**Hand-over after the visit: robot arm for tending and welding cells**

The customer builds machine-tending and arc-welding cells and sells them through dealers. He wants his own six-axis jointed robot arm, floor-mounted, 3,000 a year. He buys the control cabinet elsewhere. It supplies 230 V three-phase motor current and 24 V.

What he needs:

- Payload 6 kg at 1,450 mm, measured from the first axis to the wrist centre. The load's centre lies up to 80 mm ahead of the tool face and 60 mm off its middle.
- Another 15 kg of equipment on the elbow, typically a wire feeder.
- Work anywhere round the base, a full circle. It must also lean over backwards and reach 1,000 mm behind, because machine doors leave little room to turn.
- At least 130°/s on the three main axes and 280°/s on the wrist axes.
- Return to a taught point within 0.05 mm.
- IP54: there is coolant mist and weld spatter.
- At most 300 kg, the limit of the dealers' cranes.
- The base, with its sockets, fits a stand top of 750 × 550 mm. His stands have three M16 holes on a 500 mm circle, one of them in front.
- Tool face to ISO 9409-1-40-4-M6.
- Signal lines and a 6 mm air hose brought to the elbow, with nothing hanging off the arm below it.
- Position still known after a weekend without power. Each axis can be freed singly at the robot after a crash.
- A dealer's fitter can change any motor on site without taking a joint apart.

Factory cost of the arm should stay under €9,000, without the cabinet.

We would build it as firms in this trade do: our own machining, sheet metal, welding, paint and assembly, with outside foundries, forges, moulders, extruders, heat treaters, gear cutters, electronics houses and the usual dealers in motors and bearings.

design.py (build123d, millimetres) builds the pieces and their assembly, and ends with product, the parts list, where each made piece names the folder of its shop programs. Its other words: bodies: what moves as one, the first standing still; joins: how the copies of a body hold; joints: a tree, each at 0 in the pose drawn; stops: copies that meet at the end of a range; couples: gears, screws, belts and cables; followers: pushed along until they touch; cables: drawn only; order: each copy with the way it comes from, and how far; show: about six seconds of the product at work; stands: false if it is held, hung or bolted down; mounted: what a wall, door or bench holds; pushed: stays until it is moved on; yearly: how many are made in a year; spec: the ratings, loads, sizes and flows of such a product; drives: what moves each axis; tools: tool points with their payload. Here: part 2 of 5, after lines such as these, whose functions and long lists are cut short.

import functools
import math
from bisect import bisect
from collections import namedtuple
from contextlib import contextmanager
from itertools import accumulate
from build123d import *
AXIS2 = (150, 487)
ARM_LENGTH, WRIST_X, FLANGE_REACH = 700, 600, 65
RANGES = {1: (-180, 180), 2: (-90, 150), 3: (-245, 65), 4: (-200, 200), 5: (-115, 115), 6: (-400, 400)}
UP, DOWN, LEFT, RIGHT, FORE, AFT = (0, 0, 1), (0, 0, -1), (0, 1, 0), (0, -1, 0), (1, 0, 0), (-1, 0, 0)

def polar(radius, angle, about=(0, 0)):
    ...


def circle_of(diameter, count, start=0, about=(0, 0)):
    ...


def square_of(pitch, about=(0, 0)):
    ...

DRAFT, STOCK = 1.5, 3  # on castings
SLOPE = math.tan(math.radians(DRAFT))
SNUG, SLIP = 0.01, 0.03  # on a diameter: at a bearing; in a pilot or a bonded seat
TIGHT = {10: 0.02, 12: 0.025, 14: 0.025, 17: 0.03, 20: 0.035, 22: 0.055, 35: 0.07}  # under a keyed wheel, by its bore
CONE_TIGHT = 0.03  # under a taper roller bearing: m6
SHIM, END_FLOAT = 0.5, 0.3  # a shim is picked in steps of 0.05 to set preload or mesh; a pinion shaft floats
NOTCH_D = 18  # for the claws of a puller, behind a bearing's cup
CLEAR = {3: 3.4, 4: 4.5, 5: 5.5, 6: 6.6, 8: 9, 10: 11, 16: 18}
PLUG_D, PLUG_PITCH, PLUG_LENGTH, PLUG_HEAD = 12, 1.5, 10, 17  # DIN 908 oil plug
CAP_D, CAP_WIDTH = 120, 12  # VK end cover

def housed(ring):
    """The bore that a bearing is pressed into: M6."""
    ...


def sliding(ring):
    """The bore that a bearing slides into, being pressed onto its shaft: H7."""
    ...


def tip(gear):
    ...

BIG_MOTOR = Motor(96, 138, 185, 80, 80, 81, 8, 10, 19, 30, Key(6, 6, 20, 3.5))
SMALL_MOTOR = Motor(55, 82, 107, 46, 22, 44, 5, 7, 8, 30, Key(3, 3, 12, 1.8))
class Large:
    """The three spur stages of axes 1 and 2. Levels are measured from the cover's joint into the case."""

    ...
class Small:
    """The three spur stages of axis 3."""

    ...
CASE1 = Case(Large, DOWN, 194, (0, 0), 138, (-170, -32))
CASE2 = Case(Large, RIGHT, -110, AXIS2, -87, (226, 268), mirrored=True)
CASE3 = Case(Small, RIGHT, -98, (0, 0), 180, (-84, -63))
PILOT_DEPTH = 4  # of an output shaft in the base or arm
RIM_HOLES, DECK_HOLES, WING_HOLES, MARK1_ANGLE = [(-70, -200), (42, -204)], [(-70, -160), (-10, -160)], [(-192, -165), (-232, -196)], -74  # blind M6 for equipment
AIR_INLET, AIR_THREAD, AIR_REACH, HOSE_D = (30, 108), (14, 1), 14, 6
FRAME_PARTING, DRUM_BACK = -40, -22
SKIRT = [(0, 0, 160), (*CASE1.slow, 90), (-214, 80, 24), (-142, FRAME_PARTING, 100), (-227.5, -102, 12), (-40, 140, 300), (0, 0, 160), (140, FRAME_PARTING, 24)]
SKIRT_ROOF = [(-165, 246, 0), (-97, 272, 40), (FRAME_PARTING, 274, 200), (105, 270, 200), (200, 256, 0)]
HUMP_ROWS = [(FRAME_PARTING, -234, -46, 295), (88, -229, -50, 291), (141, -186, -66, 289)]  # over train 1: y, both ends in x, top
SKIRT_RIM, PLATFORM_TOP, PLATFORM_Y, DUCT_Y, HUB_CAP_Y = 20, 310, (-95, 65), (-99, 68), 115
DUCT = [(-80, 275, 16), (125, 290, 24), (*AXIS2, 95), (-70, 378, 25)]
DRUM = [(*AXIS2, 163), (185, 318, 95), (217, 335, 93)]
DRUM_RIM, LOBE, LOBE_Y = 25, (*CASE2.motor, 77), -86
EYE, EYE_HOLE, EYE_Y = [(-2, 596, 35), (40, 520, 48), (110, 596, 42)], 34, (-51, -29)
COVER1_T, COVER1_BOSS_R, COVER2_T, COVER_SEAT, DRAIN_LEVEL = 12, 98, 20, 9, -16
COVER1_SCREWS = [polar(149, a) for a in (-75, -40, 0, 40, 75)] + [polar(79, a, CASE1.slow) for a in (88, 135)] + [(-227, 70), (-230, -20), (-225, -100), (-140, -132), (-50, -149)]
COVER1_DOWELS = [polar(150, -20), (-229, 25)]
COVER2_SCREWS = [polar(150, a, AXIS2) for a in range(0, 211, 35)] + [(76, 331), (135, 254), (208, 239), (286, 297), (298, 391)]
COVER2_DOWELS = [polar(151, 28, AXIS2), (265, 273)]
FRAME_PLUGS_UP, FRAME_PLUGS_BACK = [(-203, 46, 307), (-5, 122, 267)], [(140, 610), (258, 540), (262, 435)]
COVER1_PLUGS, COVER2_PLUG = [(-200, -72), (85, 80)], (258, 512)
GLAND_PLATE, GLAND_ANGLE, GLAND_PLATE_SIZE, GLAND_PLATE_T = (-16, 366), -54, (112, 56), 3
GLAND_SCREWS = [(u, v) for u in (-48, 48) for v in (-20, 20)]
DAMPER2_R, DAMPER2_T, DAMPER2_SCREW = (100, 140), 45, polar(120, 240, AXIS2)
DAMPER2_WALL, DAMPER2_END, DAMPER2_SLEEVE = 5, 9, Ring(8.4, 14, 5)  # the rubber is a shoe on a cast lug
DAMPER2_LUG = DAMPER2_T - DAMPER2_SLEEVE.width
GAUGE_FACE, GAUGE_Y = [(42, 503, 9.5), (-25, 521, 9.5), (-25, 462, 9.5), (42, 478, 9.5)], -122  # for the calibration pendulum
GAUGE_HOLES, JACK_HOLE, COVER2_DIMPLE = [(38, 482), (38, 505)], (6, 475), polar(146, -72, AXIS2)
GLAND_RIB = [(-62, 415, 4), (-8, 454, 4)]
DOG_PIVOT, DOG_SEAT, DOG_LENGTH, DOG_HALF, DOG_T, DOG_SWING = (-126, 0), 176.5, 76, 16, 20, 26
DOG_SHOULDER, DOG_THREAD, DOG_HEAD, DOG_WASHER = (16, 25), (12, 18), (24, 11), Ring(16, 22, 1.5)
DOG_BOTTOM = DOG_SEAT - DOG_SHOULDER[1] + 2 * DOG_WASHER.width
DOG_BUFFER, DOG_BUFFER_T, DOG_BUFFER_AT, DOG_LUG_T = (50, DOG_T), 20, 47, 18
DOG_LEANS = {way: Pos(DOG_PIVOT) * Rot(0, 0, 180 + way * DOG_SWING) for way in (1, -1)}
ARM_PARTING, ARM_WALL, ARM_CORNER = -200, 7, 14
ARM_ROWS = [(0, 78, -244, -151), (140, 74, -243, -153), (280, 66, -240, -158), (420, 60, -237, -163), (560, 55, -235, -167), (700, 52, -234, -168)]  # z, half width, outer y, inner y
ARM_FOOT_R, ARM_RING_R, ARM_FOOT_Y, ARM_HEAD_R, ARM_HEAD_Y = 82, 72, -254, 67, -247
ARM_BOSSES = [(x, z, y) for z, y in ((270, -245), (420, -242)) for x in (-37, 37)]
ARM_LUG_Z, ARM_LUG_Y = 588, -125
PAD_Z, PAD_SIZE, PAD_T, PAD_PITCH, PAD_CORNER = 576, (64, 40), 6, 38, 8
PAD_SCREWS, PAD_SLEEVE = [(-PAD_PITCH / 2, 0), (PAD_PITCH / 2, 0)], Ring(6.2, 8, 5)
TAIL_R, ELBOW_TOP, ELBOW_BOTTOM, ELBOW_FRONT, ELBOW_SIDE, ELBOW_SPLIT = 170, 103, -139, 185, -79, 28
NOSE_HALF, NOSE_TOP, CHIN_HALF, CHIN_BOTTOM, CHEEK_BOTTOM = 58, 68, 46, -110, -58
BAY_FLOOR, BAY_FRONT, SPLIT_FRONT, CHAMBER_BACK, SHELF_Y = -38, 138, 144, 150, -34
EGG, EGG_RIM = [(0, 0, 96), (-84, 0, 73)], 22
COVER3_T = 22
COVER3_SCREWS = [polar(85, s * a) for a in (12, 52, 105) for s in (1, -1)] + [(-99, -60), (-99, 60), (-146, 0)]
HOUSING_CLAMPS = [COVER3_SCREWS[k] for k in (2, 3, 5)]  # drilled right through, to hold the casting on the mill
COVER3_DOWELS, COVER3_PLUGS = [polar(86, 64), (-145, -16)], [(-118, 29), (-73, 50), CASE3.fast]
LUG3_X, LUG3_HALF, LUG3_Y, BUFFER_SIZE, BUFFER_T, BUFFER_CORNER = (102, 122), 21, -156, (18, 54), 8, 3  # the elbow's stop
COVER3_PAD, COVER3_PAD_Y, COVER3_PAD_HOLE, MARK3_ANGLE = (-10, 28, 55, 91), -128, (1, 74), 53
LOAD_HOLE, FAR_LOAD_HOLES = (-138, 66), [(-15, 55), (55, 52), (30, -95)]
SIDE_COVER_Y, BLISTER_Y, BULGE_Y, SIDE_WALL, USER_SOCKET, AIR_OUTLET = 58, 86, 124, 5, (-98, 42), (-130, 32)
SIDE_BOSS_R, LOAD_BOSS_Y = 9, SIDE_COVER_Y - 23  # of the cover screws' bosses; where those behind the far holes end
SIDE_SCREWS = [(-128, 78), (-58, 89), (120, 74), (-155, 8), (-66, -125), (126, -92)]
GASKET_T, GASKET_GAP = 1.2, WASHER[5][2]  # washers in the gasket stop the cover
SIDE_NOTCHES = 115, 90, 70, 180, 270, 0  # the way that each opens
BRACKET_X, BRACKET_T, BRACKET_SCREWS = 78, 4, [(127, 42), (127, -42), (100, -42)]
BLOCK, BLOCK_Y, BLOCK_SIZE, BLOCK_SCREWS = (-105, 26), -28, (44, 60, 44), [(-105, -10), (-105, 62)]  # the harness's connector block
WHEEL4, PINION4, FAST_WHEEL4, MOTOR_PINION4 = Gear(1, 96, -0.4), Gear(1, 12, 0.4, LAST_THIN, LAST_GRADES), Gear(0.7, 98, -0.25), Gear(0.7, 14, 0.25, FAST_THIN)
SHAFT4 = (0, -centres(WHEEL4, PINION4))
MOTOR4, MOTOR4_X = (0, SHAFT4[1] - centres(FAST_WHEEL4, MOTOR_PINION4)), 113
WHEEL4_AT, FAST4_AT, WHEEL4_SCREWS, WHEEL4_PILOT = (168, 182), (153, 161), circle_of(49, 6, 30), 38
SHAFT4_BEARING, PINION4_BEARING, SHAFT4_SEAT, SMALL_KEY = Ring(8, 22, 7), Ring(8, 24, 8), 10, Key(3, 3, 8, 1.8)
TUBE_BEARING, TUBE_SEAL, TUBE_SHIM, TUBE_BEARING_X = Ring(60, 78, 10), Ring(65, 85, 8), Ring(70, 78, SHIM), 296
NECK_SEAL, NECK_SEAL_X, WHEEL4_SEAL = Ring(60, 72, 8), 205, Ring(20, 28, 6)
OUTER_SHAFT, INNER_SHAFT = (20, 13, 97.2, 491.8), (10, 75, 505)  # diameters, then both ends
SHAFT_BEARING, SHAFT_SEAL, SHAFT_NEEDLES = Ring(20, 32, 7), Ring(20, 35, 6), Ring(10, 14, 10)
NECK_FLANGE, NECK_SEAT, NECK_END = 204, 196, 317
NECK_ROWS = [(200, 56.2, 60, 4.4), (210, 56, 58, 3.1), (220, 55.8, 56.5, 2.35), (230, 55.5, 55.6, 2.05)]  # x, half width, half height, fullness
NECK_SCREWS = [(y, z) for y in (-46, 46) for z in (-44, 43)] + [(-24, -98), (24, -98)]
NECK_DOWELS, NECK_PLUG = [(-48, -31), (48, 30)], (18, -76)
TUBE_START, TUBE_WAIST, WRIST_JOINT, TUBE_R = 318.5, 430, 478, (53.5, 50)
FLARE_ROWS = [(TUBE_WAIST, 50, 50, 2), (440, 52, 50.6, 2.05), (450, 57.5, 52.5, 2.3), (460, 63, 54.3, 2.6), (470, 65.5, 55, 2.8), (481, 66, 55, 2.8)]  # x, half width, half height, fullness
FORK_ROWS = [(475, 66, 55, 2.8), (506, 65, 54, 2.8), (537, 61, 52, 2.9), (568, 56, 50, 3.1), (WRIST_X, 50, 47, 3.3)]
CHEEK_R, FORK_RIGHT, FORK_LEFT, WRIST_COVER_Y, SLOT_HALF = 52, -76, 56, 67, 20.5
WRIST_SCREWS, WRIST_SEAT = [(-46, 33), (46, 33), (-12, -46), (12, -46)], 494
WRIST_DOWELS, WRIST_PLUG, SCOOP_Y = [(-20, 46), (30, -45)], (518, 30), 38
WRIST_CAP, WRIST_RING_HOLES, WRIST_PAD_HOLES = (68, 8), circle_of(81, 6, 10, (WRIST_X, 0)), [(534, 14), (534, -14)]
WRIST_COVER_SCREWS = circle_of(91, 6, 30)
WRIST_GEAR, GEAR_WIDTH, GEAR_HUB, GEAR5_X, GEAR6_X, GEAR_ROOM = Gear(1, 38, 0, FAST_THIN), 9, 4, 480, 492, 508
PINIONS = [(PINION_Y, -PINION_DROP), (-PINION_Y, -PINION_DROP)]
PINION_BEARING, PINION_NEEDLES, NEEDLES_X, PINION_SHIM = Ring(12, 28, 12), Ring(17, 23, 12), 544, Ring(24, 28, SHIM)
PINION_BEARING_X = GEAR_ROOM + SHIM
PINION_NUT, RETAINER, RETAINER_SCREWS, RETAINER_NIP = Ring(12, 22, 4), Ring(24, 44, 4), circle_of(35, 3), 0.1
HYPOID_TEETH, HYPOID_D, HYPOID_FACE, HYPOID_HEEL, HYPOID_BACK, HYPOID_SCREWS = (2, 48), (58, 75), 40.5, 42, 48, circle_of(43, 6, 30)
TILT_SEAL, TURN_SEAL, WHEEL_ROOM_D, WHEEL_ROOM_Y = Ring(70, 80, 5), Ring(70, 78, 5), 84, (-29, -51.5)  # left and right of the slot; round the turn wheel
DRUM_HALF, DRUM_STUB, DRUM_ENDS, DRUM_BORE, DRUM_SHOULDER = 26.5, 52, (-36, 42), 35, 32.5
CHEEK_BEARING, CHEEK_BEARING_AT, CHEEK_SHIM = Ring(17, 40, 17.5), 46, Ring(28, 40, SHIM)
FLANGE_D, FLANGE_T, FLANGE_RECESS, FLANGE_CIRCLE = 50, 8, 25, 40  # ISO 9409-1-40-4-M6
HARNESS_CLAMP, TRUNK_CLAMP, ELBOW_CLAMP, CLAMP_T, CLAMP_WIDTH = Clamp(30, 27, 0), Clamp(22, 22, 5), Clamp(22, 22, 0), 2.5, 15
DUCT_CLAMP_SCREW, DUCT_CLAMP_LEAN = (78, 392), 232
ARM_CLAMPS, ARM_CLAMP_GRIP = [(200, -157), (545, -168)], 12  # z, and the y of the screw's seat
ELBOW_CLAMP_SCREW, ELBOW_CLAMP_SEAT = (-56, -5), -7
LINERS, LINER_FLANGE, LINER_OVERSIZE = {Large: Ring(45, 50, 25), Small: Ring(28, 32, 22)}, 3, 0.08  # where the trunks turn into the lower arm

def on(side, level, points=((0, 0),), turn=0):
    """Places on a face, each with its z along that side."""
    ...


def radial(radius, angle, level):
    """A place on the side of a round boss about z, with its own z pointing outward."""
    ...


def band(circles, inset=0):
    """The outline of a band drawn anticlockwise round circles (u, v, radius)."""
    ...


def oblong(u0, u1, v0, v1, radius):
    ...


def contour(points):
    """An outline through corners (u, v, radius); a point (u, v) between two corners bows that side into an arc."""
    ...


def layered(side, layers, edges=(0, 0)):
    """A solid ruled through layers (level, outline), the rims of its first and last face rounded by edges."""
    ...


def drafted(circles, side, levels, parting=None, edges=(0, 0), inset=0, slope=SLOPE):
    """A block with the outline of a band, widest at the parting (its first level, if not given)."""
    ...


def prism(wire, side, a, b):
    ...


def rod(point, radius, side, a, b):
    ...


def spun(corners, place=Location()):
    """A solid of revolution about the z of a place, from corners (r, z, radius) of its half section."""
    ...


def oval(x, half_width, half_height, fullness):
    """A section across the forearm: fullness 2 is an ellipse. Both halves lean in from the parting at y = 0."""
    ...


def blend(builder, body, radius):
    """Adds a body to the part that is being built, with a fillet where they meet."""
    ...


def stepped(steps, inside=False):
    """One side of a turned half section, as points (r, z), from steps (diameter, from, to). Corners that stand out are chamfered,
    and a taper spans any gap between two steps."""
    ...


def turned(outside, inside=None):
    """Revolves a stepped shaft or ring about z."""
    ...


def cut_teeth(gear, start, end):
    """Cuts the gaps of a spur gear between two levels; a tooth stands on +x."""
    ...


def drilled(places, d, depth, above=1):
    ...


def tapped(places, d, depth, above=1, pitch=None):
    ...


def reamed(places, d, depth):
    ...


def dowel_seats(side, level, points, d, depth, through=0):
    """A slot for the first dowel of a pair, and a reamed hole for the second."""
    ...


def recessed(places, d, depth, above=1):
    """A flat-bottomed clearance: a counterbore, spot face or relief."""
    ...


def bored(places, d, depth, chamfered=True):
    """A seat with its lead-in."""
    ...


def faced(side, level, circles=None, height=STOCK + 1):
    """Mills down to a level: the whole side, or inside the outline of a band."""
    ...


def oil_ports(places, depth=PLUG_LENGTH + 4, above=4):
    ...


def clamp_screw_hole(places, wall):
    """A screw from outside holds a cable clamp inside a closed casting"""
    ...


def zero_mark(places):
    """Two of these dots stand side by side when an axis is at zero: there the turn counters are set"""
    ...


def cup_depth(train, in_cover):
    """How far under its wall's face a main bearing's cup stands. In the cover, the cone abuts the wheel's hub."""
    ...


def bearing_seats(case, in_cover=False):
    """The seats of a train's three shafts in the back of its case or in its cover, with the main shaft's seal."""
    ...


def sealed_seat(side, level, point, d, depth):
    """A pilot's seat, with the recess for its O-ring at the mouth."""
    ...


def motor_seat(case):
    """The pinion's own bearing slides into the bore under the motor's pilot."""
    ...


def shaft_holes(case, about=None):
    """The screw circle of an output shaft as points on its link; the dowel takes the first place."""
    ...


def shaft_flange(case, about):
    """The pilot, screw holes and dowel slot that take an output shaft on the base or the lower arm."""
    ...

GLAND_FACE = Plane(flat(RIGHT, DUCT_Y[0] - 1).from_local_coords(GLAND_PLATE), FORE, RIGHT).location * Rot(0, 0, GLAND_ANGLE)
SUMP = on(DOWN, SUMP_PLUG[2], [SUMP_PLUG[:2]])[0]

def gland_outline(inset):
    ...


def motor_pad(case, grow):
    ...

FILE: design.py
@functools.cache
def frame_skin():
    foot, parting, pad = CASE1.joint - STOCK, FRAME_PARTING, BIG_MOTOR.side / 2 + 4
    with BuildPart() as skin:
        add(prism(band(SKIRT), UP, foot, PLATFORM_TOP))
        add(prism(contour([(SKIRT_ROOF[0][0], 0, 0), (SKIRT_ROOF[-1][0], 0, 0), *SKIRT_ROOF[::-1]]), FORE, -300, 300), mode=Mode.INTERSECT)
        fillet([e for e in skin.edges() if e.bounding_box().min.Z > 240 and e.bounding_box().size.Y > 0.01], 5)
        add(layered(LEFT, [(y, band(oblong(rear, front, 230, top, 14))) for y, rear, front, top in HUMP_ROWS], (0, 9)))
        add(spun([(0, 240), (88, 240), (88, 300, 6), (60, 307), (0, 307)]))  # round the bearing of axis 1
        add(drafted(oblong(-240, -60, 230, PLATFORM_TOP, 10), LEFT, PLATFORM_Y, parting, (6, 6)))
        add(drafted(oblong(CASE1.motor[0] - pad, CASE1.motor[0] + pad, 280, CASE1.joint + Large.motor_level + STOCK, 4), LEFT, (CASE1.motor[1] - pad, CASE1.motor[1] + pad), parting))
        blend(skin, drafted(DUCT, LEFT, DUCT_Y, parting, (7, 9)), 3)
        add(drafted(DRUM, LEFT, (DRUM_BACK, CASE2.joint - STOCK), parting, (15, 0), inset=-1.9))
        add(drafted([LOBE], LEFT, (DRUM_BACK - 3, LOBE_Y), parting, (8, 8)))
        blend(skin, drafted(EYE, LEFT, EYE_Y, parting, (6, 6)), 5)
        add(drafted([(*EYE[0][:2], EYE_HOLE / 2)], LEFT, (EYE_Y[0] - 1, EYE_Y[1] + 1), parting, slope=-2 * SLOPE), mode=Mode.SUBTRACT)
        add(drafted(motor_pad(CASE2, 1.5), LEFT, (parting, CASE2.joint + Large.motor_level + STOCK)))
        add([drafted([(*p, r)], LEFT, (parting, DRUM_BACK + 9), edges=(0, 4)) for p, r in ((CASE2.slow, 38), (CASE2.fast, 30))])
        add(drafted(gland_outline(-2), LEFT, (DUCT_Y[0] + 12, DUCT_Y[0] - STOCK)))
        add(drafted(GLAND_RIB, LEFT, (DUCT_Y[0] + 12, CASE2.joint + 1), edges=(0, 2)))
        add(drafted([(*AXIS2, CAP_D / 2 + 15)], LEFT, (DUCT_Y[1] - 5, HUB_CAP_Y), edges=(0, 5), slope=0.08))
    return skin.part


@functools.cache
def frame_room():
    """Both gear cases and the cable duct"""
    foot, roof, wall = CASE1.joint - STOCK - 1, CASE1.joint + Large.back, CASE2.joint + Large.back
    through, collar, lip = Large.seal.bore / 2 + 3, Large.main.outside / 2 + 10, Large.back_wall - Large.back
    with BuildPart() as case1:
        add(prism(band([*SKIRT[:4], (-213, -88, 26), SKIRT[5]], SKIRT_RIM), UP, foot, 236))
        fillet(case1.edges().group_by(Axis.Z)[-1], 4)
        add(drafted([(30, 10, 106), (*CASE1.slow, 71), (*CASE1.fast, 64), (-200, -66, 18), (0, -10, 116)], UP, (230, 250), edges=(0, 3), slope=0))
        add(drafted([(45, 10, 80), (-90, 70, 48), (*CASE1.fast, 64), (-200, -66, 18), (0, -6, 82)], UP, (240, 264), edges=(0, 3), slope=0))
        add(drafted([(-110, 60, 52), (*CASE1.fast, 64), (-200, -66, 18), (-118, -66, 18)], UP, (255, 279), edges=(0, 4), slope=0))
        add(drafted(oblong(-222, -104, -83, 56, 18), UP, (270, 297), edges=(0, 4), slope=0))
        add([rod(p, r, UP, roof, 300) for p, r in ((CASE1.axis, collar), (CASE1.slow, 37))], mode=Mode.SUBTRACT)
        add(prism(band([(*CASE1.fast, 28), (*CASE1.motor, Large.motor_bearing.outside / 2 + 9)]), UP, roof, 300), mode=Mode.SUBTRACT)
        add([rod(CASE1.axis, collar - 5, UP, 245, roof), rod(CASE1.slow, 33, UP, 245, roof)])
        add([rod(CASE1.axis, Large.main.outside / 2 - STOCK, UP, roof - 1, roof + Large.cup - STOCK), rod(CASE1.axis, through, UP, roof, roof + lip + 5)])
    with BuildPart() as case2:
        add(drafted(DRUM, LEFT, (CASE2.joint - STOCK - 1, wall), edges=(0, 4), inset=DRUM_RIM, slope=0))
        add(drafted(DRUM, LEFT, (CASE2.joint + 29, wall), edges=(8, 4), inset=DRUM_RIM - 11, slope=0))
        add(drafted([(*CASE2.slow, tip(Large.slow_wheel) / 2 + 3)], LEFT, (CASE2.joint - STOCK - 1, wall - 12), edges=(0, 4), slope=0))
        add(drafted([(*p, tip(Large.fast_wheel) / 2 + 5) for p in (CASE2.motor, CASE2.fast)], LEFT, (CASE2.joint + 36, wall), edges=(4, 4), slope=0))
        add([rod(AXIS2, Large.main.outside / 2 - STOCK, LEFT, wall - 1, wall + Large.cup - STOCK), rod(AXIS2, through, LEFT, wall, wall + lip + 5)])
    with BuildPart() as duct:
        add(drafted([(-68, roof + lip + 19, 19), (112, roof + lip + 19, 19), *DUCT[2:]], LEFT, (DUCT_Y[0] + 10, DUCT_Y[1] - 10), FRAME_PARTING, (5, 5), inset=10 - 1))
        add(prism(band(oblong(-62, 62, roof + lip, roof + lip + 30, 5)), LEFT, -62, DUCT_Y[1] - 12))
        add([prism(band(DRUM, 4), LEFT, CASE2.joint, DRUM_BACK - 2), rod(AXIS2, collar - 6, LEFT, wall, wall + lip), rod(CASE2.slow, 37, LEFT, wall, DRUM_BACK + 8)], mode=Mode.SUBTRACT)
        add(rod(AXIS2, CAP_D / 2 - STOCK, LEFT, DUCT_Y[1] - 20, HUB_CAP_Y + 1))
        add(prism(band([(*polar(26, GLAND_ANGLE + a, GLAND_PLATE), 21) for a in (0, 180)]), LEFT, DUCT_Y[0] - STOCK - 1, DUCT_Y[0] + 20))
    return case1.part + case2.part + duct.part


def make_frame():
    with BuildPart() as frame:
        add(frame_skin())
        add(frame_room(), mode=Mode.SUBTRACT)
        faced(DOWN, CASE1.joint, oblong(-320, 260, -250, 290, 40), STOCK + 0.5)
        faced(RIGHT, CASE2.joint, [(u, v, r + 4) for u, v, r in DRUM], 24)
        for case, screws, dowels in ((CASE1, COVER1_SCREWS, COVER1_DOWELS), (CASE2, COVER2_SCREWS, COVER2_DOWELS)):
            bearing_seats(case)
            tapped(on(case.side, case.joint, screws), 8, 18)
            reamed(on(case.side, case.joint, dowels), 8, 11)
            faced(case.inward, case.joint + Large.motor_level, motor_pad(case, 8 if case is CASE1 else 3))
            motor_seat(case)
        bored(on(LEFT, HUB_CAP_Y, [AXIS2]), CAP_D, CAP_WIDTH)
        faced(RIGHT, DUCT_Y[0] - 1, gland_outline(-4), 3)
        tapped([GLAND_FACE * Pos(p) for p in GLAND_SCREWS], 4, 10)
        tapped([SUMP], PLUG_D, PLUG_LENGTH + 4, pitch=PLUG_PITCH)
        for x, y, z in FRAME_PLUGS_UP:
            oil_ports(on(UP, z, [(x, y)]), z - 245 if y > 90 else 14)
        oil_ports(on(LEFT, DRUM_BACK - 1, FRAME_PLUGS_BACK), 16)
        clamp_screw_hole(on(LEFT, DUCT_Y[1] - 1, [DUCT_CLAMP_SCREW]), 10)
    return frame.part


def cover_room(case, top):
    """The cored bore of a gear cover's main bearing"""
    train = case.train
    return rod(case.axis, train.main.outside / 2 - STOCK, case.side, case.joint - cup_depth(train, True) + STOCK, case.joint + STOCK + 1) + rod(case.axis, train.seal.bore / 2 + 3, case.side, top - 1, case.joint)


def cover_features(case, screws, dowels, seat, thickness):
    faced(case.inward, case.joint)
    bearing_seats(case, in_cover=True)
    drilled(on(case.inward, case.joint, screws), CLEAR[8], thickness + 1)
    dowel_seats(case.inward, case.joint, dowels, case.train.dowel, 11, thickness + 1)
    recessed(on(case.side, case.joint - seat, screws), 20 if case.train is Large else 16, 0, thickness - seat + 4)


@functools.cache
def cover1_skin():
    face = CASE1.joint + STOCK
    with BuildPart() as skin:
        add(drafted(SKIRT, UP, (face, CASE1.joint - COVER1_T - 2), edges=(0, 3), inset=1))
        for point, radius, level in ((CASE1.axis, COVER1_BOSS_R, Large.cover_boss), (CASE1.slow, 37, -21), (CASE1.fast, 27, -18)):
            blend(skin, drafted([(*point, radius)], UP, (CASE1.joint, CASE1.joint + level), edges=(0, 2)), 2)
        add([drafted([(*p, 16)], UP, (CASE1.joint, CASE1.joint + DRAIN_LEVEL - 2), edges=(0, 2)) for p in COVER1_PLUGS])
        add(drafted([(*DOG_PIVOT, 16)], UP, (CASE1.joint, DOG_SEAT - 2), edges=(0, 1)))
        for way, lean in DOG_LEANS.items():
            sides = sorted(way * (DOG_HALF + DOG_BUFFER_T + v) for v in (0, DOG_LUG_T))
            lug = oblong(DOG_BUFFER_AT - DOG_BUFFER[0] / 2 - 3, DOG_BUFFER_AT + DOG_BUFFER[0] / 2 + 2, *sides, 3)
            add(drafted(lug, UP, (CASE1.joint, DOG_BOTTOM), edges=(0, 1), inset=-SLOPE * (CASE1.joint - DOG_BOTTOM - DOG_T)).moved(lean))
    return skin.part


def cover1_room():
    wells = [drafted([(*p, 10.5)], UP, (CASE1.joint + STOCK + 1, CASE1.joint - 6), edges=(0, 2), slope=0.1) for p in COVER1_PLUGS]
    return cover_room(CASE1, CASE1.joint + Large.cover_boss) + wells


def make_turntable_cover():
    with BuildPart() as cover:
        add(cover1_skin())
        add(cover1_room(), mode=Mode.SUBTRACT)
        cover_features(CASE1, COVER1_SCREWS, COVER1_DOWELS, COVER1_T, COVER1_T + 2)
        oil_ports(on(DOWN, CASE1.joint + DRAIN_LEVEL, COVER1_PLUGS), 14)
        recessed(on(DOWN, DOG_SEAT, [DOG_PIVOT]), 34, 0, 3)
        tapped(on(DOWN, DOG_SEAT, [DOG_PIVOT]), DOG_THREAD[0], DOG_THREAD[1] + 4)
        tapped([radial(COVER1_BOSS_R - 0.7, MARK1_ANGLE + a, 169) for a in (-6.5, 6.5)], 5, 8)
        zero_mark([radial(COVER1_BOSS_R - 0.7, MARK1_ANGLE, 166)])
    return cover.part


def damper_outline(wall=0, end=0):
    """A ring segment about axis 2 whose ends lie along the arm's edges at both ends of its range, drawn in by so much."""
    inner, outer, edge = DAMPER2_R[0] + wall, DAMPER2_R[1] - wall, ARM_ROWS[0][1] + end
    ends = lambda r: (90 - RANGES[2][0] + math.degrees(math.asin(edge / r)), 450 - RANGES[2][1] - math.degrees(math.asin(edge / r)))
    (a, b), (c, d) = ends(inner), ends(outer)
    return contour([(*polar(inner, a), 2), (*polar(outer, c), 3), polar(outer, (c + d) / 2), (*polar(outer, d), 3), (*polar(inner, b), 2), polar(inner, (a + b) / 2)])


def damper_lug():
    """It stands on z = 0, with axis 2 at the origin"""
    draw = lambda z: damper_outline(DAMPER2_WALL + SLOPE * z, DAMPER2_END + SLOPE * z)
    return layered(UP, [(z, draw(z)) for z in (-4, DAMPER2_LUG)])


DAMPER2 = on(RIGHT, CASE2.joint - COVER2_T, [AXIS2])[0]


@functools.cache
def cover2_skin():
    face, top = CASE2.joint + STOCK, CASE2.joint - COVER2_T
    with BuildPart() as skin:
        add(drafted(DRUM, LEFT, (face, top), edges=(0, 13)))
        blend(skin, drafted([(*AXIS2, 96)], LEFT, (top + 2, CASE2.joint + Large.cover_boss), edges=(0, 3), slope=0.5), 6)
        add(drafted([(*COVER2_DIMPLE, 30), (*polar(90, -72, AXIS2), 30)], LEFT, (top + 2, top - 1.5), slope=1))
        add(damper_lug().moved(DAMPER2))
    return skin.part

def cover2_room():
    with BuildPart() as room:
        add(drafted(DRUM, LEFT, (CASE2.joint + STOCK + 1, CASE2.joint - 9), edges=(0, 3), inset=DRUM_RIM))
        add([rod(p, r, LEFT, CASE2.joint + 9, CASE2.joint - 12) for p, r in ((AXIS2, 87), (CASE2.slow, 37), (CASE2.fast, 29))], mode=Mode.SUBTRACT)
        add([prism(band(circles), LEFT, CASE2.joint - under, CASE2.joint - 12) for circles, under in ((oblong(0, 70, 455, 530, 5), 1), ([(*DAMPER2_SCREW, 40)], 5))], mode=Mode.SUBTRACT)
        add(cover_room(CASE2, CASE2.joint + Large.cover_boss))
    return room.part


def make_shoulder_cover():
    top = CASE2.joint - COVER2_T
    with BuildPart() as cover:
        add(cover2_skin())
        add(cover2_room(), mode=Mode.SUBTRACT)
        cover_features(CASE2, COVER2_SCREWS, COVER2_DOWELS, COVER_SEAT, COVER2_T)
        oil_ports(on(RIGHT, top + 1.5, [COVER2_PLUG]), 13)
        tapped(on(RIGHT, top - DAMPER2_LUG, [DAMPER2_SCREW]), 8, 22)
        drilled(on(LEFT, CASE2.joint, [DAMPER2_SCREW]), 6.8, COVER2_T + DAMPER2_LUG)  # right through, to hold the casting on the mill
        faced(RIGHT, GAUGE_Y, GAUGE_FACE, 12)
        tapped(on(RIGHT, GAUGE_Y, GAUGE_HOLES), 5, 6)
        tapped(on(RIGHT, GAUGE_Y, [JACK_HOLE]), 5, 14)
        drilled(on(RIGHT, top - 1.5, [COVER2_DIMPLE]), 5, 1)
        zero_mark(on(RIGHT, CASE2.joint + Large.cover_boss, [polar(ARM_FOOT_R + 2, 0, AXIS2)]))
    return cover.part


# ================================================================ lower arm
def arm_body(wall):
    sections = []
    for z, half, outer, inner in ARM_ROWS:
        half, outer, inner, radius = half - wall, outer + wall, inner - wall, ARM_CORNER - wall
        lean = lambda y: half - 2 * SLOPE * abs(y - ARM_PARTING)
        corners = [(lean(outer), outer, radius), (half, ARM_PARTING, 0), (lean(inner), inner, radius)]
        sections.append(Plane.XY.offset(z) * contour(corners + [(-x, y, r) for x, y, r in corners[::-1]]))
    return Solid.make_loft(sections)


def arm_face(case):
    return case.joint + case.train.shaft_end + PILOT_DEPTH


@functools.cache
def arm_skin():
    with BuildPart() as skin:
        add(arm_body(0))
        add(drafted([(0, 0, ARM_FOOT_R)], LEFT, (ARM_FOOT_Y + 8, arm_face(CASE2) + STOCK), ARM_PARTING, (9, 0)))
        add(drafted([(0, 0, ARM_RING_R)], LEFT, (ARM_FOOT_Y + 14, ARM_FOOT_Y), edges=(0, 4)))
        blend(skin, drafted([(0, ARM_LENGTH, ARM_HEAD_R)], LEFT, (ARM_HEAD_Y, arm_face(CASE3) + STOCK), ARM_PARTING, (3, 0)), 6)
        for x, z, y in ARM_BOSSES:
            blend(skin, drafted([(x, z, 13.5)], LEFT, (y + 11, y), edges=(0, 2), slope=0.3), 2.5)
        blend(skin, drafted(oblong(-16, 16, ARM_LUG_Z - 12, ARM_LUG_Z + 12, 5), LEFT, (-172, ARM_LUG_Y), edges=(0, 3)), 4)  # meets the elbow's damper
    return skin.part


@functools.cache
def arm_room():
    """The cable way through the arm"""
    seats = [case.joint + case.train.shaft_end - case.train.grip - 2 for case in (CASE2, CASE3)]
    with BuildPart() as room:
        add(arm_body(ARM_WALL))
        add([rod((x, z), 10, LEFT, y, y + 22) for x, z, y in ARM_BOSSES], mode=Mode.SUBTRACT)
        add([rod((TRUNK_CLAMP.reach, z), 8, LEFT, y - ARM_CLAMP_GRIP, y) for z, y in ARM_CLAMPS], mode=Mode.SUBTRACT)
        add([rod((0, z), 76, LEFT, seat, -100) for z, seat in zip((0, ARM_LENGTH), seats)], mode=Mode.SUBTRACT)
        add([rod((0, z), CAP_D / 2 - STOCK, LEFT, y - 1, seat) for z, y, seat in zip((0, ARM_LENGTH), (ARM_FOOT_Y, ARM_HEAD_Y), seats)])
    return room.part


def make_lower_arm():
    with BuildPart() as arm:
        add(arm_skin())
        add(arm_room(), mode=Mode.SUBTRACT)
        for case, z, outer, radius in ((CASE2, 0, ARM_FOOT_Y, ARM_FOOT_R), (CASE3, ARM_LENGTH, ARM_HEAD_Y, ARM_HEAD_R)):
            train, seat = case.train, case.joint + case.train.shaft_end - case.train.grip
            recessed(on(LEFT, arm_face(case), [(0, z)]), 2 * radius + 4, 0, STOCK + 1)
            shaft_flange(case, (0, z))
            bored(on(RIGHT, outer, [(0, z)]), CAP_D, CAP_WIDTH)
            recessed(on(RIGHT, seat, shaft_holes(case, (0, z))[1:]), 2 * train.screw - 1, 0, 3)
            recessed(on(LEFT, arm_face(case), [(0, z)]), LINERS[train].outside, train.grip + PILOT_DEPTH + STOCK + 1, STOCK + 1)
        for x, z, y in ARM_BOSSES:
            tapped(on(RIGHT, y, [(x, z)]), 8, 13)
        tapped([PAD * Pos(p) for p in PAD_SCREWS], 6, 10, 2)
        for z, y in ARM_CLAMPS:
            clamp_screw_hole(on(LEFT, y, [(TRUNK_CLAMP.reach, z)]), ARM_CLAMP_GRIP)
        for case, z, radius, angle in ((CASE2, 0, ARM_FOOT_R, 0), (CASE3, ARM_LENGTH, ARM_HEAD_R, MARK3_ANGLE)):
            y = arm_face(case) - 5
            zero_mark([Pos(0, 0, z) * Rot(0, -angle, 0) * on(FORE, radius - SLOPE * (y - ARM_PARTING), [(y, 0)])[0]])
    return arm.part


PAD, PAD_SQUEEZE = Pos(54.1, ARM_PARTING, PAD_Z) * Rot(0, 88.1, 0), 0.4  # the rubber is drawn onto the ridge of the parting


# ================================================================ elbow housing and its covers
def elbow_outline(top, tail, bottom, front, chin):
    """The housing seen from the side, drawn in by so much at the top, the tail and the bottom. chin: its lower front corners."""
    radius, high, low = TAIL_R - tail, 95 - top, ELBOW_BOTTOM + bottom
    nose = NOSE_TOP - top * 0.8 + (ELBOW_FRONT - front) * 0.31
    return contour([(-math.sqrt(radius**2 - high**2), high, 9), (-radius, 0), (-math.sqrt(radius**2 - low**2), low, 14), *chin, (front, nose, 0), (-30, ELBOW_TOP - top)])


CHIN = [(1 - CHIN_HALF, -76, 20), (-30, CHIN_BOTTOM + 1, 14), (0, CHIN_BOTTOM, 0)]


@functools.cache
def elbow_skin():
    front = ELBOW_FRONT + STOCK

    def layer(y, top, tail, bottom):
        under = CHEEK_BOTTOM - 3 + abs(y) * 0.05
        return y, elbow_outline(top, tail, bottom, front, [(40 - bottom, ELBOW_BOTTOM + bottom, 30), (100 - bottom / 2, under, 12), (front, under, 0)])

    with BuildPart() as skin:
        add(layered(LEFT, [layer(ELBOW_SIDE, 33, 9, 40), layer(-ELBOW_SPLIT, 3, 1.5, 2), layer(0, 0, 0, 0), layer(ELBOW_SPLIT, 3, 1.5, 2), layer(-ELBOW_SIDE, 33, 9, 40)]))
        add(prism(contour([(-200, -90, 0), (60, -90, 0), (front + 1, 0.5 - NOSE_HALF, 0), (front + 1, NOSE_HALF - 0.5, 0), (60, NOSE_HALF + 4, 0), (-200, NOSE_HALF + 4, 0)]), UP, -200, 200), mode=Mode.INTERSECT)
        add(drafted(oblong(-40, 147, ELBOW_BOTTOM + 1, -20, 24), LEFT, (-CHIN_HALF, CHIN_HALF), 0, (12, 12)))
        add(prism(contour([(-CHIN_HALF + 1, -30, 0), *CHIN, *[(-y, z, r) for y, z, r in CHIN[-2::-1]], (CHIN_HALF - 1, -30, 0)]), FORE, 130, front))
        add(layered(LEFT, [(-ELBOW_SPLIT - 2, band(EGG, -1.9)), (CASE3.joint - STOCK, band(EGG))]))
        add(drafted([(*LOAD_HOLE, 14)], LEFT, (BAY_FLOOR - 8, ELBOW_SIDE), edges=(0, 2)))
        add(layered(LEFT, [(y, band(oblong(-300, SPLIT_FRONT - 3 + SLOPE * y, -300, 300, 5))) for y in (ELBOW_SPLIT + STOCK, 100)]), mode=Mode.SUBTRACT)
    return skin.part


CHAMBER = [(0, 0, tip(WHEEL4) / 2 + 3), (*SHAFT4, tip(FAST_WHEEL4) / 2 + 3.5), (*MOTOR4, 12)]


@functools.cache
def elbow_room():
    """The motor bay, gear case 3 and the chamber of axis 4"""
    wall, lip = CASE3.joint + Small.back, Small.back_wall - Small.back

    def layer(y, inset):
        low, seat = ELBOW_BOTTOM + inset, MOTOR4_X - STOCK
        return y, elbow_outline(inset, 9, inset, BAY_FRONT, [(seat, low, 5), (seat, -60, 4), (BAY_FRONT, -60, 5)])

    with BuildPart() as bay:
        add(layered(LEFT, [layer(BAY_FLOOR, 18), layer(-ELBOW_SPLIT, 10), layer(ELBOW_SPLIT + STOCK + 1, 10)]))
        add([rod(p, SIDE_BOSS_R, LEFT, BAY_FLOOR - 1, 40) for p in SIDE_SCREWS[:-1]], mode=Mode.SUBTRACT)
        add([rod((0, 0), ring.outside / 2 + t, LEFT, BAY_FLOOR - 1, y) for ring, t, y in ((Small.main, 8, wall + Small.cup + 5), (Small.seal, 6.5, wall + lip))], mode=Mode.SUBTRACT)
        add([rod(p, NOTCH_D / 2 + 5, LEFT, BAY_FLOOR - 1, wall + Small.cup + Small.relief + 5) for p in circle_of(Small.main.outside - NOTCH_D, 2, 90)], mode=Mode.SUBTRACT)  # behind the notches
        add(prism(band(motor_pad(CASE3, 1)), LEFT, BAY_FLOOR - 1, CASE3.joint + Small.motor_level + STOCK), mode=Mode.SUBTRACT)
        add([rod(p, r, LEFT, BAY_FLOOR - 1, BLOCK_Y - 2) for p, r in ((CASE3.slow, 30), (CASE3.fast, 22))], mode=Mode.SUBTRACT)
        add([rod(p, 9, LEFT, BAY_FLOOR - 1, y + 2) for y, points in ((SHELF_Y, BRACKET_SCREWS), (BLOCK_Y, BLOCK_SCREWS)) for p in points], mode=Mode.SUBTRACT)
        add(rod(ELBOW_CLAMP_SCREW, 8, LEFT, BAY_FLOOR - 1, ELBOW_CLAMP_SEAT + 2), mode=Mode.SUBTRACT)
    with BuildPart() as case3:
        add(drafted(EGG, LEFT, (CASE3.joint - STOCK - 1, wall), edges=(0, 3), inset=EGG_RIM, slope=0))
        add([rod(CASE3.fast, Small.fast_bearing.outside / 2 + 2.5, LEFT, CASE3.joint - STOCK - 1, wall - 5), drafted([(*CASE3.fast, tip(Small.fast_wheel) / 2 + 4)], LEFT, (CASE3.joint + 25, wall), edges=(3, 3), slope=0)])
        add(rod(CASE3.motor, 13, LEFT, CASE3.joint + 30, wall))
        add([rod((0, 0), Small.main.outside / 2 - STOCK, LEFT, wall - 1, wall + Small.cup - STOCK), rod((0, 0), Small.seal.outside / 2 - STOCK, LEFT, wall, wall + lip + 1)])
    with BuildPart() as chamber:
        add([rod((y, z), r, FORE, CHAMBER_BACK, ELBOW_FRONT + STOCK + 1) for y, z, r in CHAMBER])
    return bay.part + case3.part + chamber.part


def make_elbow_housing():
    with BuildPart() as housing:
        add(elbow_skin())
        add(elbow_room(), mode=Mode.SUBTRACT)
        faced(RIGHT, CASE3.joint)
        bearing_seats(CASE3)
        tapped(on(RIGHT, CASE3.joint, COVER3_SCREWS), 8, 18)
        drilled(on(RIGHT, CASE3.joint, HOUSING_CLAMPS), 6.8, BAY_FLOOR - CASE3.joint + 10)
        reamed(on(RIGHT, CASE3.joint, COVER3_DOWELS), 6, 11)
        recessed(on(RIGHT, ELBOW_SIDE + 1.5, [LOAD_HOLE]), 16, 0, 3)
        tapped(on(RIGHT, ELBOW_SIDE + 1.5, [LOAD_HOLE]), 8, 16)  # M8 for equipment
        faced(LEFT, ELBOW_SPLIT, oblong(-260, SPLIT_FRONT, -220, 200, 35), 36)
        tapped(on(LEFT, ELBOW_SPLIT, SIDE_SCREWS), 5, 12)
        faced(LEFT, CASE3.joint + Small.motor_level, motor_pad(CASE3, 2))
        motor_seat(CASE3)
        recessed(on(LEFT, SHELF_Y, BRACKET_SCREWS) + on(LEFT, BLOCK_Y, BLOCK_SCREWS) + on(LEFT, ELBOW_CLAMP_SEAT, [ELBOW_CLAMP_SCREW]), 20, 0, 3)
        tapped(on(LEFT, SHELF_Y, BRACKET_SCREWS), 6, 14)
        tapped(on(LEFT, BLOCK_Y, BLOCK_SCREWS), 4, 10)
        tapped(on(LEFT, ELBOW_CLAMP_SEAT, [ELBOW_CLAMP_SCREW]), 6, 10)
        faced(LEFT, -29, oblong(MOTOR4_X - 30, MOTOR4_X, -128.5, -48, 7.5), 58)  # the seat of motor 4
        faced(FORE, ELBOW_FRONT)
        bored(on(FORE, CHAMBER_BACK), SHAFT_SEAL.outside, SHAFT_SEAL.width)
        recessed(on(FORE, CHAMBER_BACK - SHAFT_SEAL.width), OUTER_SHAFT[0] + 4, 7)
        bored(on(FORE, CHAMBER_BACK, [SHAFT4]), sliding(SHAFT4_BEARING), SHAFT4_BEARING.width)
        recessed(on(FORE, CHAMBER_BACK - SHAFT4_BEARING.width, [SHAFT4]), SHAFT4_BEARING.outside - 6, 1)
        bored(on(FORE, CHAMBER_BACK, [MOTOR4]), SMALL_MOTOR.pilot, CHAMBER_BACK - MOTOR4_X + 1, False)
        tapped(on(FORE, CHAMBER_BACK, square_of(SMALL_MOTOR.pitch, MOTOR4)[:2]), SMALL_MOTOR.screw, CHAMBER_BACK - MOTOR4_X + 2)
        tapped(on(FORE, CHAMBER_BACK, square_of(SMALL_MOTOR.pitch, MOTOR4)[2:]), SMALL_MOTOR.screw, CHAMBER_BACK - MOTOR4_X + 2, 12)
        tapped(on(FORE, ELBOW_FRONT, NECK_SCREWS), 6, 16)
        reamed(on(FORE, ELBOW_FRONT, NECK_DOWELS), 6, 11)
    return housing.part


@functools.cache
def cover3_skin():
    top = CASE3.joint - COVER3_T
    with BuildPart() as skin:
        add(drafted(EGG, LEFT, (CASE3.joint + STOCK, top), edges=(0, 13)))
        blend(skin, drafted([(0, 0, 74)], LEFT, (top + 2, CASE3.joint + Small.cover_boss), edges=(0, 2), slope=0.6), 6)
        add(drafted(oblong(80, LUG3_X[1] - 3, 1 - LUG3_HALF, LUG3_HALF - 1, 3), LEFT, (CASE3.joint + STOCK, top + 1)))
        add(drafted(oblong(60, LUG3_X[0] + 5, -7, 7, 3), LEFT, (top + 4, CASE3.joint + Small.cover_boss + 3), edges=(0, 2)))
        add(drafted(oblong(*LUG3_X, -LUG3_HALF, LUG3_HALF, 3.5), LEFT, (CASE3.joint + STOCK, LUG3_Y), edges=(0, 1)))
        add(drafted(oblong(*COVER3_PAD, 6), LEFT, (top + 13, COVER3_PAD_Y), edges=(0, 2), slope=0.1))
        add(drafted(oblong(55, 76, -7, 7, 3), LEFT, (top + 1, CASE3.joint + Small.cover_boss + 0.5), edges=(0, 1)).rotate(Axis.Y, -MARK3_ANGLE))
        add([drafted([(*p, r)], LEFT, (top + 8, top - high), edges=(0, 1), slope=0.2) for points, r, high in ((COVER3_PLUGS, 15.5, 2.5), ([CASE3.slow], 19, 1.5)) for p in points])
    return skin.part


def cover3_room():
    with BuildPart() as room:
        add(drafted(EGG, LEFT, (CASE3.joint + STOCK + 1, CASE3.joint - 9), edges=(0, 3), inset=EGG_RIM))
        add([rod(p, r, LEFT, CASE3.joint + 9, CASE3.joint - 12) for p, r in ((CASE3.axis, 60), (CASE3.slow, 29), (CASE3.fast, 21))], mode=Mode.SUBTRACT)
        add([rod(p, 9, LEFT, CASE3.joint + STOCK + 1, CASE3.joint - 9) for p in COVER3_PLUGS[:2]])
        add(cover_room(CASE3, CASE3.joint + Small.cover_boss))
    return room.part


def make_elbow_cover():
    with BuildPart() as cover:
        add(cover3_skin())
        add(cover3_room(), mode=Mode.SUBTRACT)
        cover_features(CASE3, COVER3_SCREWS, COVER3_DOWELS, COVER_SEAT, COVER3_T)
        oil_ports(on(RIGHT, CASE3.joint - COVER3_T + 1.5, COVER3_PLUGS), COVER3_T - 7, 5)
        tapped(on(RIGHT, COVER3_PAD_Y, [COVER3_PAD_HOLE]), 5, 8)
        zero_mark(on(RIGHT, CASE3.joint + Small.cover_boss + 0.5, [polar(71, MARK3_ANGLE)]))
    return cover.part


SIDE_RIM = ELBOW_SPLIT + GASKET_GAP
SIDE_ROWS = [(2.5, 1, 1.5, 0.5), (5, 2, 3, 1.5), (20, 6, 10, 6)]  # drawn in at the top, tail, bottom and front


def side_cover_outline(wall, top, tail, bottom, front):
    front = SPLIT_FRONT - front - wall
    return elbow_outline(top + wall * 1.2, tail + wall, bottom + wall, front, [(front, ELBOW_BOTTOM + bottom + wall, 22 - wall)])


def side_cover_body(wall):
    levels = SIDE_RIM - STOCK - bool(wall), 40, SIDE_COVER_Y - wall
    shell = layered(LEFT, [(y, side_cover_outline(wall, *row)) for y, row in zip(levels, SIDE_ROWS)])
    bulge = [(-52, -28, 22), (-126, -34, 28), (-96, -88, 30), (-52, -94, 22)]
    blister = oblong(-76, 122, -60, 26, 20)
    return shell + drafted(bulge, LEFT, (40, BULGE_Y - wall), edges=(0, 12 - wall), inset=wall) + drafted(blister, LEFT, (40, BLISTER_Y - wall), edges=(0, 10 - wall), inset=wall)


def screw_notches(radius):
    return [[(*p, radius), (*polar(30, way, p), radius + 3)] for p, way in zip(SIDE_SCREWS, SIDE_NOTCHES)]


@functools.cache
def side_cover_skin():
    return side_cover_body(0) - [drafted(notch, LEFT, (BULGE_Y, ELBOW_SPLIT + 10), ELBOW_SPLIT + 10, (0, 1.5), slope=-SLOPE) for notch in screw_notches(6.5)]


def side_cover_room():
    bosses = [rod(p, 9, LEFT, LOAD_BOSS_Y, SIDE_COVER_Y) for p in FAR_LOAD_HOLES]
    return side_cover_body(SIDE_WALL) - [prism(band(notch), LEFT, 0, BULGE_Y) for notch in screw_notches(6.5 + SIDE_WALL)] - bosses


def make_motor_cover():
    """Closes the motor bay on the far side."""
    with BuildPart() as cover:
        add(side_cover_skin())
        add(side_cover_room(), mode=Mode.SUBTRACT)
        faced(RIGHT, SIDE_RIM)
        drilled(on(RIGHT, SIDE_RIM, SIDE_SCREWS), CLEAR[5], 11)
        tapped(on(LEFT, SIDE_COVER_Y, FAR_LOAD_HOLES), 8, 16)
        tapped(on(LEFT, SIDE_COVER_Y, [USER_SOCKET]), 20, 8, pitch=1.5)
        tapped(on(LEFT, SIDE_COVER_Y, [AIR_OUTLET]), AIR_THREAD[0], 8, pitch=AIR_THREAD[1])
    return cover.part


# ================================================================ neck, forearm and wrist fork
@functools.cache
def neck_skin():
    def flange(i):
        half = [(ELBOW_SPLIT, NOSE_TOP - 3 - i, 30), (NOSE_HALF - i, 47, 12), (NOSE_HALF - i, CHEEK_BOTTOM + i, 9), (CHIN_HALF - 1 - i, CHEEK_BOTTOM - 7, 8), (CHIN_HALF - 1 - i, -77, 16), (30 - i / 2, CHIN_BOTTOM + 0.7 + i, 14)]
        return contour([(-y, z, r) for y, z, r in half] + half[::-1])

    with BuildPart() as skin:
        add(layered(FORE, [(ELBOW_FRONT - STOCK, flange(0)), (NECK_FLANGE, flange(1.5))], (0, 4)))
        start, radius = NECK_ROWS[-1][:2]
        cone = [(x, *[radius - (radius - TUBE_R[0] + 0.4) * (x - start) / (NECK_END + STOCK - start)] * 2, 2) for x in range(start + 10, NECK_END + STOCK + 1, 10)]
        add(Solid.make_loft([oval(*row) for row in NECK_ROWS + cone]))
        add(drafted([(*SHAFT4, 17)], FORE, (190, NECK_FLANGE + 2), edges=(0, 1.5)))
    return skin.part


def neck_room():
    rear, bore = NECK_SEAL.outside / 2 - STOCK, TUBE_BEARING.outside / 2 - STOCK - 1
    corners = [(rear, 181), (rear, NECK_SEAL_X + 5), (46, 222, 5), (45, 280, 5), (bore, 288), (bore, NECK_END + STOCK + 1)]
    return spun([(0, 181), *corners, (0, NECK_END + STOCK + 1)], on(FORE, 0)[0])


def make_neck():
    seal_floor = TUBE_BEARING_X + TUBE_BEARING.width + 2
    with BuildPart() as neck:
        add(neck_skin())
        add(neck_room(), mode=Mode.SUBTRACT)
        faced(AFT, ELBOW_FRONT)
        bored(on(AFT, ELBOW_FRONT), housed(TUBE_BEARING), TUBE_BEARING.width)
        bored(on(AFT, ELBOW_FRONT + TUBE_BEARING.width), NECK_SEAL.outside, NECK_SEAL_X - ELBOW_FRONT - TUBE_BEARING.width)
        for point, ring in ((SHAFT4, PINION4_BEARING), (MOTOR4, SHAFT4_BEARING)):
            bored(on(AFT, ELBOW_FRONT, [point]), housed(ring), ring.width + END_FLOAT)
            recessed(on(AFT, ELBOW_FRONT + ring.width + END_FLOAT, [point]), ring.outside - 6, 1)
        drilled(on(AFT, ELBOW_FRONT, NECK_SCREWS), CLEAR[6], 13)
        dowel_seats(AFT, ELBOW_FRONT, NECK_DOWELS[::-1], 6, 11)
        faced(FORE, NECK_END)
        bored(on(FORE, NECK_END), TUBE_SEAL.outside, NECK_END - seal_floor)
        bored(on(FORE, seal_floor), housed(TUBE_BEARING), seal_floor - TUBE_BEARING_X + SHIM)
        recessed(on(FORE, NECK_SEAT, NECK_SCREWS), 12, 0, 32)
        oil_ports(on(FORE, NECK_FLANGE - 1.5, [NECK_PLUG]), 21, 3)
        zero_mark(on(UP, TUBE_R[0] - 0.2, [(NECK_END - 5, 0)]))
    return neck.part


FRONT_SEAL_X = WRIST_JOINT - SHAFT_SEAL.width
FRONT_BEARING_X = FRONT_SEAL_X - 2.5 - SHAFT_BEARING.width
SPINDLE = [
    (TUBE_BEARING.bore + SNUG, ELBOW_FRONT, ELBOW_FRONT + TUBE_BEARING.width + 1),
    (NECK_SEAL.bore - 0.1, ELBOW_FRONT + TUBE_BEARING.width + 1, NECK_SEAL_X + 2),  # the front bearing passes clear over this track
    (TUBE_BEARING.bore - 1, NECK_SEAL_X + 2, TUBE_BEARING_X - 2),
    (TUBE_BEARING.bore + SNUG, TUBE_BEARING_X - 2, TUBE_BEARING_X + TUBE_BEARING.width),
    (TUBE_SEAL.bore, TUBE_BEARING_X + TUBE_BEARING.width, TUBE_START),
]
TUBE_REAR_BORE = [(WHEEL4_PILOT, ELBOW_FRONT, ELBOW_FRONT + 6), (0, ELBOW_FRONT + 6, ELBOW_FRONT + 7)]
TUBE_FRONT_BORE = [(0, FRONT_BEARING_X - 1, FRONT_BEARING_X), (sliding(SHAFT_BEARING), FRONT_BEARING_X, FRONT_SEAL_X), (SHAFT_SEAL.outside, FRONT_SEAL_X, WRIST_JOINT)]


@functools.cache
def tube_skin():
    seat, stock = TUBE_BEARING.bore / 2 + 2.5, TUBE_START - 2.5
    with BuildPart() as skin:
        add(spun([(0, ELBOW_FRONT - 3), (seat, ELBOW_FRONT - 2), (seat, 300), (seat + 3, 304), (seat + 3, stock - 1), (TUBE_R[0], stock), (TUBE_R[1] + 0.2, TUBE_WAIST), (TUBE_R[1] - 1, TUBE_WAIST + 8), (0, TUBE_WAIST + 8)], on(FORE, 0)[0]))
        add(Solid.make_loft([oval(*row) for row in FLARE_ROWS]))
    return skin.part


def tube_room():
    return spun([(0, 180), (16.5, 180), (16.5, 212), (22, 222), (22, 322), (45, 332, 6), (43, 440, 8), (13, 456), (13, 483), (0, 483)], on(FORE, 0)[0])


def make_forearm_tube():
    axis = on(FORE, 0)[0]
    with BuildPart() as tube:
        add(tube_skin())
        add(tube_room(), mode=Mode.SUBTRACT)
        add(spun([(0, 170), (0, ELBOW_FRONT), *stepped(SPINDLE + [(200, TUBE_START, 330)])[:-3], (90, TUBE_START), (90, 170)], axis), mode=Mode.SUBTRACT)
        add(spun([(0, ELBOW_FRONT), *stepped(TUBE_REAR_BORE, True)[:-1]], axis), mode=Mode.SUBTRACT)
        add(spun([*stepped(TUBE_FRONT_BORE, True)[1:], (90, WRIST_JOINT), (90, 490), (0, 490)], axis), mode=Mode.SUBTRACT)
        tapped(on(AFT, ELBOW_FRONT, WHEEL4_SCREWS), 5, 11)
        tapped(on(FORE, WRIST_JOINT, WRIST_SCREWS), 6, 11)
        reamed(on(FORE, WRIST_JOINT, WRIST_DOWELS), 4, 7)
        zero_mark(on(UP, TUBE_R[0] - 0.2, [(TUBE_START + 5, 0)]))
    return tube.part


TILT = on(LEFT, 0, [(WRIST_X, 0)])[0]
RETAINERS = [on(AFT, GEAR_ROOM, [point], turn)[0] for point, turn in zip(PINIONS, (15, 45))]

@functools.cache
def fork_skin():
    left = FORK_LEFT + STOCK
    with BuildPart() as skin:
        add(Solid.make_loft([oval(*row) for row in FORK_ROWS]))
        blend(skin, spun([(0, FORK_RIGHT), (47, FORK_RIGHT, 3), (CHEEK_R - 0.5, -56, 30), (CHEEK_R + 1, 0), (CHEEK_R - 0.6, left), (0, left)], TILT), 6)
        blend(skin, drafted(oblong(525, 566, -21, 21, 7), LEFT, (-45, FORK_RIGHT + 1), edges=(0, 2)), 2)  # equipment pad
        add([drafted(rib, LEFT, (-50, -69), edges=(0, 2.5)) for rib in (oblong(FORK_ROWS[0][0], 535, -5, 5, 4), [(500, 0, 9)])])
        add(drafted([(504, -48, 8)], LEFT, (0, -38), edges=(0, 3)))
        mouth = WRIST_CAP[0] / 2
        add(spun([(0, FORK_RIGHT), (mouth + 3, FORK_RIGHT), (mouth - 3, FORK_RIGHT + 4), (0, FORK_RIGHT + 4)], TILT), mode=Mode.SUBTRACT)
        scoop = [(WRIST_SEAT + 10, 26, 9), (538, 36, 19), (540, 75, 20), (WRIST_SEAT + 10, 75, 9)]
        add([drafted(scoop, LEFT, (y * SCOOP_Y, y * 80), edges=(2, 0), slope=-SLOPE) for y in (-1, 1)], mode=Mode.SUBTRACT)
    return skin.part


@functools.cache
def fork_room():
    """The gear chamber and tilt bore; the slot and the groove under it"""
    bore, swing, end = TILT_SEAL.outside / 2, RANGES[5][1], FORK_LEFT + STOCK + 1
    fan = lambda angle, reach: contour([(WRIST_X, 0, 0), (*polar(reach, -angle, (WRIST_X, 0)), 0), (WRIST_X + reach, 0), (*polar(reach, angle, (WRIST_X, 0)), 0)])
    with BuildPart() as room:
        add([prism(band([(0, 0, 23), (*point, 23)]), FORE, WRIST_JOINT - STOCK - 1, GEAR_ROOM - 1.5) for point in PINIONS])
        add(drafted([(14, 26, 16), (-14, 26, 16), (0, -14, 12)], FORE, (GEAR_ROOM - 14, 534), edges=(4, 6), slope=0))
        core = [(bore - 4, WHEEL_ROOM_Y[0]), (bore - 4, -SLOT_HALF - 4), (bore, -SLOT_HALF), (bore + 1, -SLOT_HALF), (bore + 1, SLOT_HALF), (bore - 3, SLOT_HALF), (bore - 3, end)]
        add(spun([(0, WHEEL_ROOM_Y[0]), *core, (0, end)], TILT))  # its cone leads the right seal in
        add(drafted([(WRIST_X, 0, WHEEL_ROOM_D / 2)], LEFT, WHEEL_ROOM_Y, edges=(0, 2), slope=0))
        add(rod((WRIST_X, 0), CHEEK_BEARING.outside / 2 + 4, LEFT, WHEEL_ROOM_Y[1], 1.5 - CHEEK_BEARING_AT), mode=Mode.SUBTRACT)
        add(prism(fan(swing + 30, 70), LEFT, -SLOT_HALF, SLOT_HALF))
        add(prism(fan(swing + 27, 73), LEFT, -FLANGE_D / 2 - 2, FLANGE_D / 2 + 2) - rod((WRIST_X, 0), CHEEK_R + 2, LEFT, -40, 40))
        add(prism(band(oblong(-19, 19, -70, -39.5, 6)), FORE, WRIST_SEAT + 1, 575))
    return room.part


def make_wrist_fork():
    centre = [(WRIST_X, 0)]
    with BuildPart() as fork:
        add(fork_skin())
        add(fork_room(), mode=Mode.SUBTRACT)
        faced(LEFT, FORK_LEFT, [(WRIST_X, 0, CHEEK_R + 2)])
        lip, floor = DRUM_HALF - TILT_SEAL.width, CHEEK_BEARING_AT + CHEEK_BEARING.width + SHIM
        sealed_seat(LEFT, FORK_LEFT, centre[0], TILT_SEAL.outside, FORK_LEFT - lip)
        bored(on(LEFT, lip, centre), TURN_SEAL.outside, lip + DRUM_HALF, False)
        bored(on(LEFT, -DRUM_HALF, centre), HYPOID_D[1] + 1, -WHEEL_ROOM_Y[0] - DRUM_HALF + 0.5, False)
        recessed(on(LEFT, -CHEEK_BEARING_AT, centre), CHEEK_BEARING.outside + 10, 0, 3)
        bored(on(LEFT, -CHEEK_BEARING_AT, centre), housed(CHEEK_BEARING), floor - CHEEK_BEARING_AT)
        recessed(on(LEFT, -floor, centre), CHEEK_BEARING.outside - 8, 3)
        tapped([TILT * Pos(*p, FORK_LEFT) for p in WRIST_COVER_SCREWS], 4, 10)
        bored(on(RIGHT, FORK_RIGHT, centre), WRIST_CAP[0], WRIST_CAP[1] + 2, False)
        tapped(on(RIGHT, FORK_RIGHT, WRIST_RING_HOLES), 4, 7)
        tapped(on(RIGHT, FORK_RIGHT + 1, WRIST_PAD_HOLES), 6, 10)  # M6 for equipment
        oil_ports(on(RIGHT, 1 - SCOOP_Y, [WRIST_PLUG]), 13, 2)
        faced(AFT, WRIST_JOINT)
        face, floor = GEAR_ROOM + RETAINER_NIP, PINION_BEARING_X + PINION_BEARING.width + SHIM
        recessed(on(AFT, face, PINIONS), RETAINER.outside + 1, 0, 2)
        bored(on(AFT, face, PINIONS), sliding(PINION_BEARING), floor - face)
        drilled(on(AFT, floor, PINIONS), PINION_SHIM.bore, NEEDLES_X - floor - 0.5)  # its point leads the needle bush in
        bored(on(AFT, NEEDLES_X, PINIONS), PINION_NEEDLES.outside, PINION_NEEDLES.width, False)
        recessed(on(AFT, NEEDLES_X + PINION_NEEDLES.width, PINIONS), PINION_NEEDLES.bore + 1, 14)
        tapped([retainer * Pos(*p, -RETAINER_NIP) for retainer in RETAINERS for p in RETAINER_SCREWS], 4, 10)
        drilled(on(AFT, WRIST_JOINT, WRIST_SCREWS), CLEAR[6], WRIST_SEAT - WRIST_JOINT + 3)
        dowel_seats(AFT, WRIST_JOINT, WRIST_DOWELS, 4, 7)
        recessed(on(FORE, WRIST_SEAT, WRIST_SCREWS[2:]), 12, 0, 8)
        for side in (LEFT, RIGHT):
            faced(side, side[1] * (SCOOP_Y + 1), oblong(WRIST_SEAT, WRIST_SEAT + 14, 22, 70, 5.5), 30)  # the upper screws' seats
        zero_mark([TILT * radial(CHEEK_R + 0.3, angle, -SLOT_HALF - 4) for angle in (-90, 0)])
    return fork.part


# ================================================================ gears and shafts
# A shape is (outside steps, inside steps), each step (diameter, from, to) along z.
def root(gear):
    return tip(gear) - 4.5 * gear.module


def tight(bore):
    return bore + TIGHT[bore]


def output_gear_shape(train):
    """From the link's end: pilot, seal track, cone seat, wheel, shoulder, cone seat, seal track, and the end of its taper."""
    seat, track, (low, high), start, end = train.main.bore + CONE_TIGHT, train.seal.bore, train.wheel_at, train.shaft_end, train.back_wall
    front, back, taper = low - train.main.width, train.back + train.cup, track - train.pilot
    outside = [(train.pilot, start, start + PILOT_DEPTH), (track, start + PILOT_DEPTH + taper, front), (seat, front, low), (tip(train.wheel), low, high)]
    outside += [(train.shoulder, high, back - train.main.width), (seat, back - train.main.width, back), (track, back, end - taper), (train.pilot, end, end)]
    return outside, [(train.hollow, start, -6), (train.main.bore - 22, -6, end)]


def web_grooves(train):
    """The half sections of the two forged recesses between hub and rim."""
    inner, outer, (low, high) = train.shoulder / 2 + 7, root(train.wheel) / 2 - 3 * train.wheel.module, train.wheel_at
    deep = (high - low - train.web) / 2
    return [[(inner - 1, z - way * 4), (inner + deep / 4, z + way * deep, 3), (outer - deep / 4, z + way * deep, 3), (outer + 1, z - way * 4)] for z, way in ((low, 1), (high, -1))]


@functools.cache
def make_output_gear(train):
    with BuildPart() as gear:
        turned(*output_gear_shape(train))
        add([spun(groove) for groove in web_grooves(train)], mode=Mode.SUBTRACT)
        holes = circle_of(train.screw_circle, train.screws + 1)
        tapped(on(DOWN, train.shaft_end, holes[1:]), train.screw, 2 * train.screw + 4)
        reamed(on(DOWN, train.shaft_end, holes[:1]), train.dowel, 11)
        cut_teeth(train.wheel, *train.wheel_at)
    return gear.part


def slow_shaft_shape(train):
    ring, low, high = train.slow_bearing, train.slow_at[0], train.slow_seat_end
    collar = min(ring.bore + 5, train.slow_seat - 4)
    return [(ring.bore + SNUG, -ring.width, 0), (collar, 0, 1), (tip(train.slow_pinion), 1, low), (tight(train.slow_seat), low, high), (collar, high, train.back), (ring.bore + SNUG, train.back, train.back + ring.width)], None


def fast_shaft_shape(train):
    ring, teeth, seat = train.fast_bearing, train.slow_at[0] - 1, train.fast_at[0]
    return [(ring.bore + SNUG, -ring.width, 0), (ring.bore + 3, 0, teeth), (tip(train.fast_pinion), teeth, seat), (tight(train.fast_seat), seat, train.back), (ring.bore + SNUG, train.back, train.back + ring.width)], None
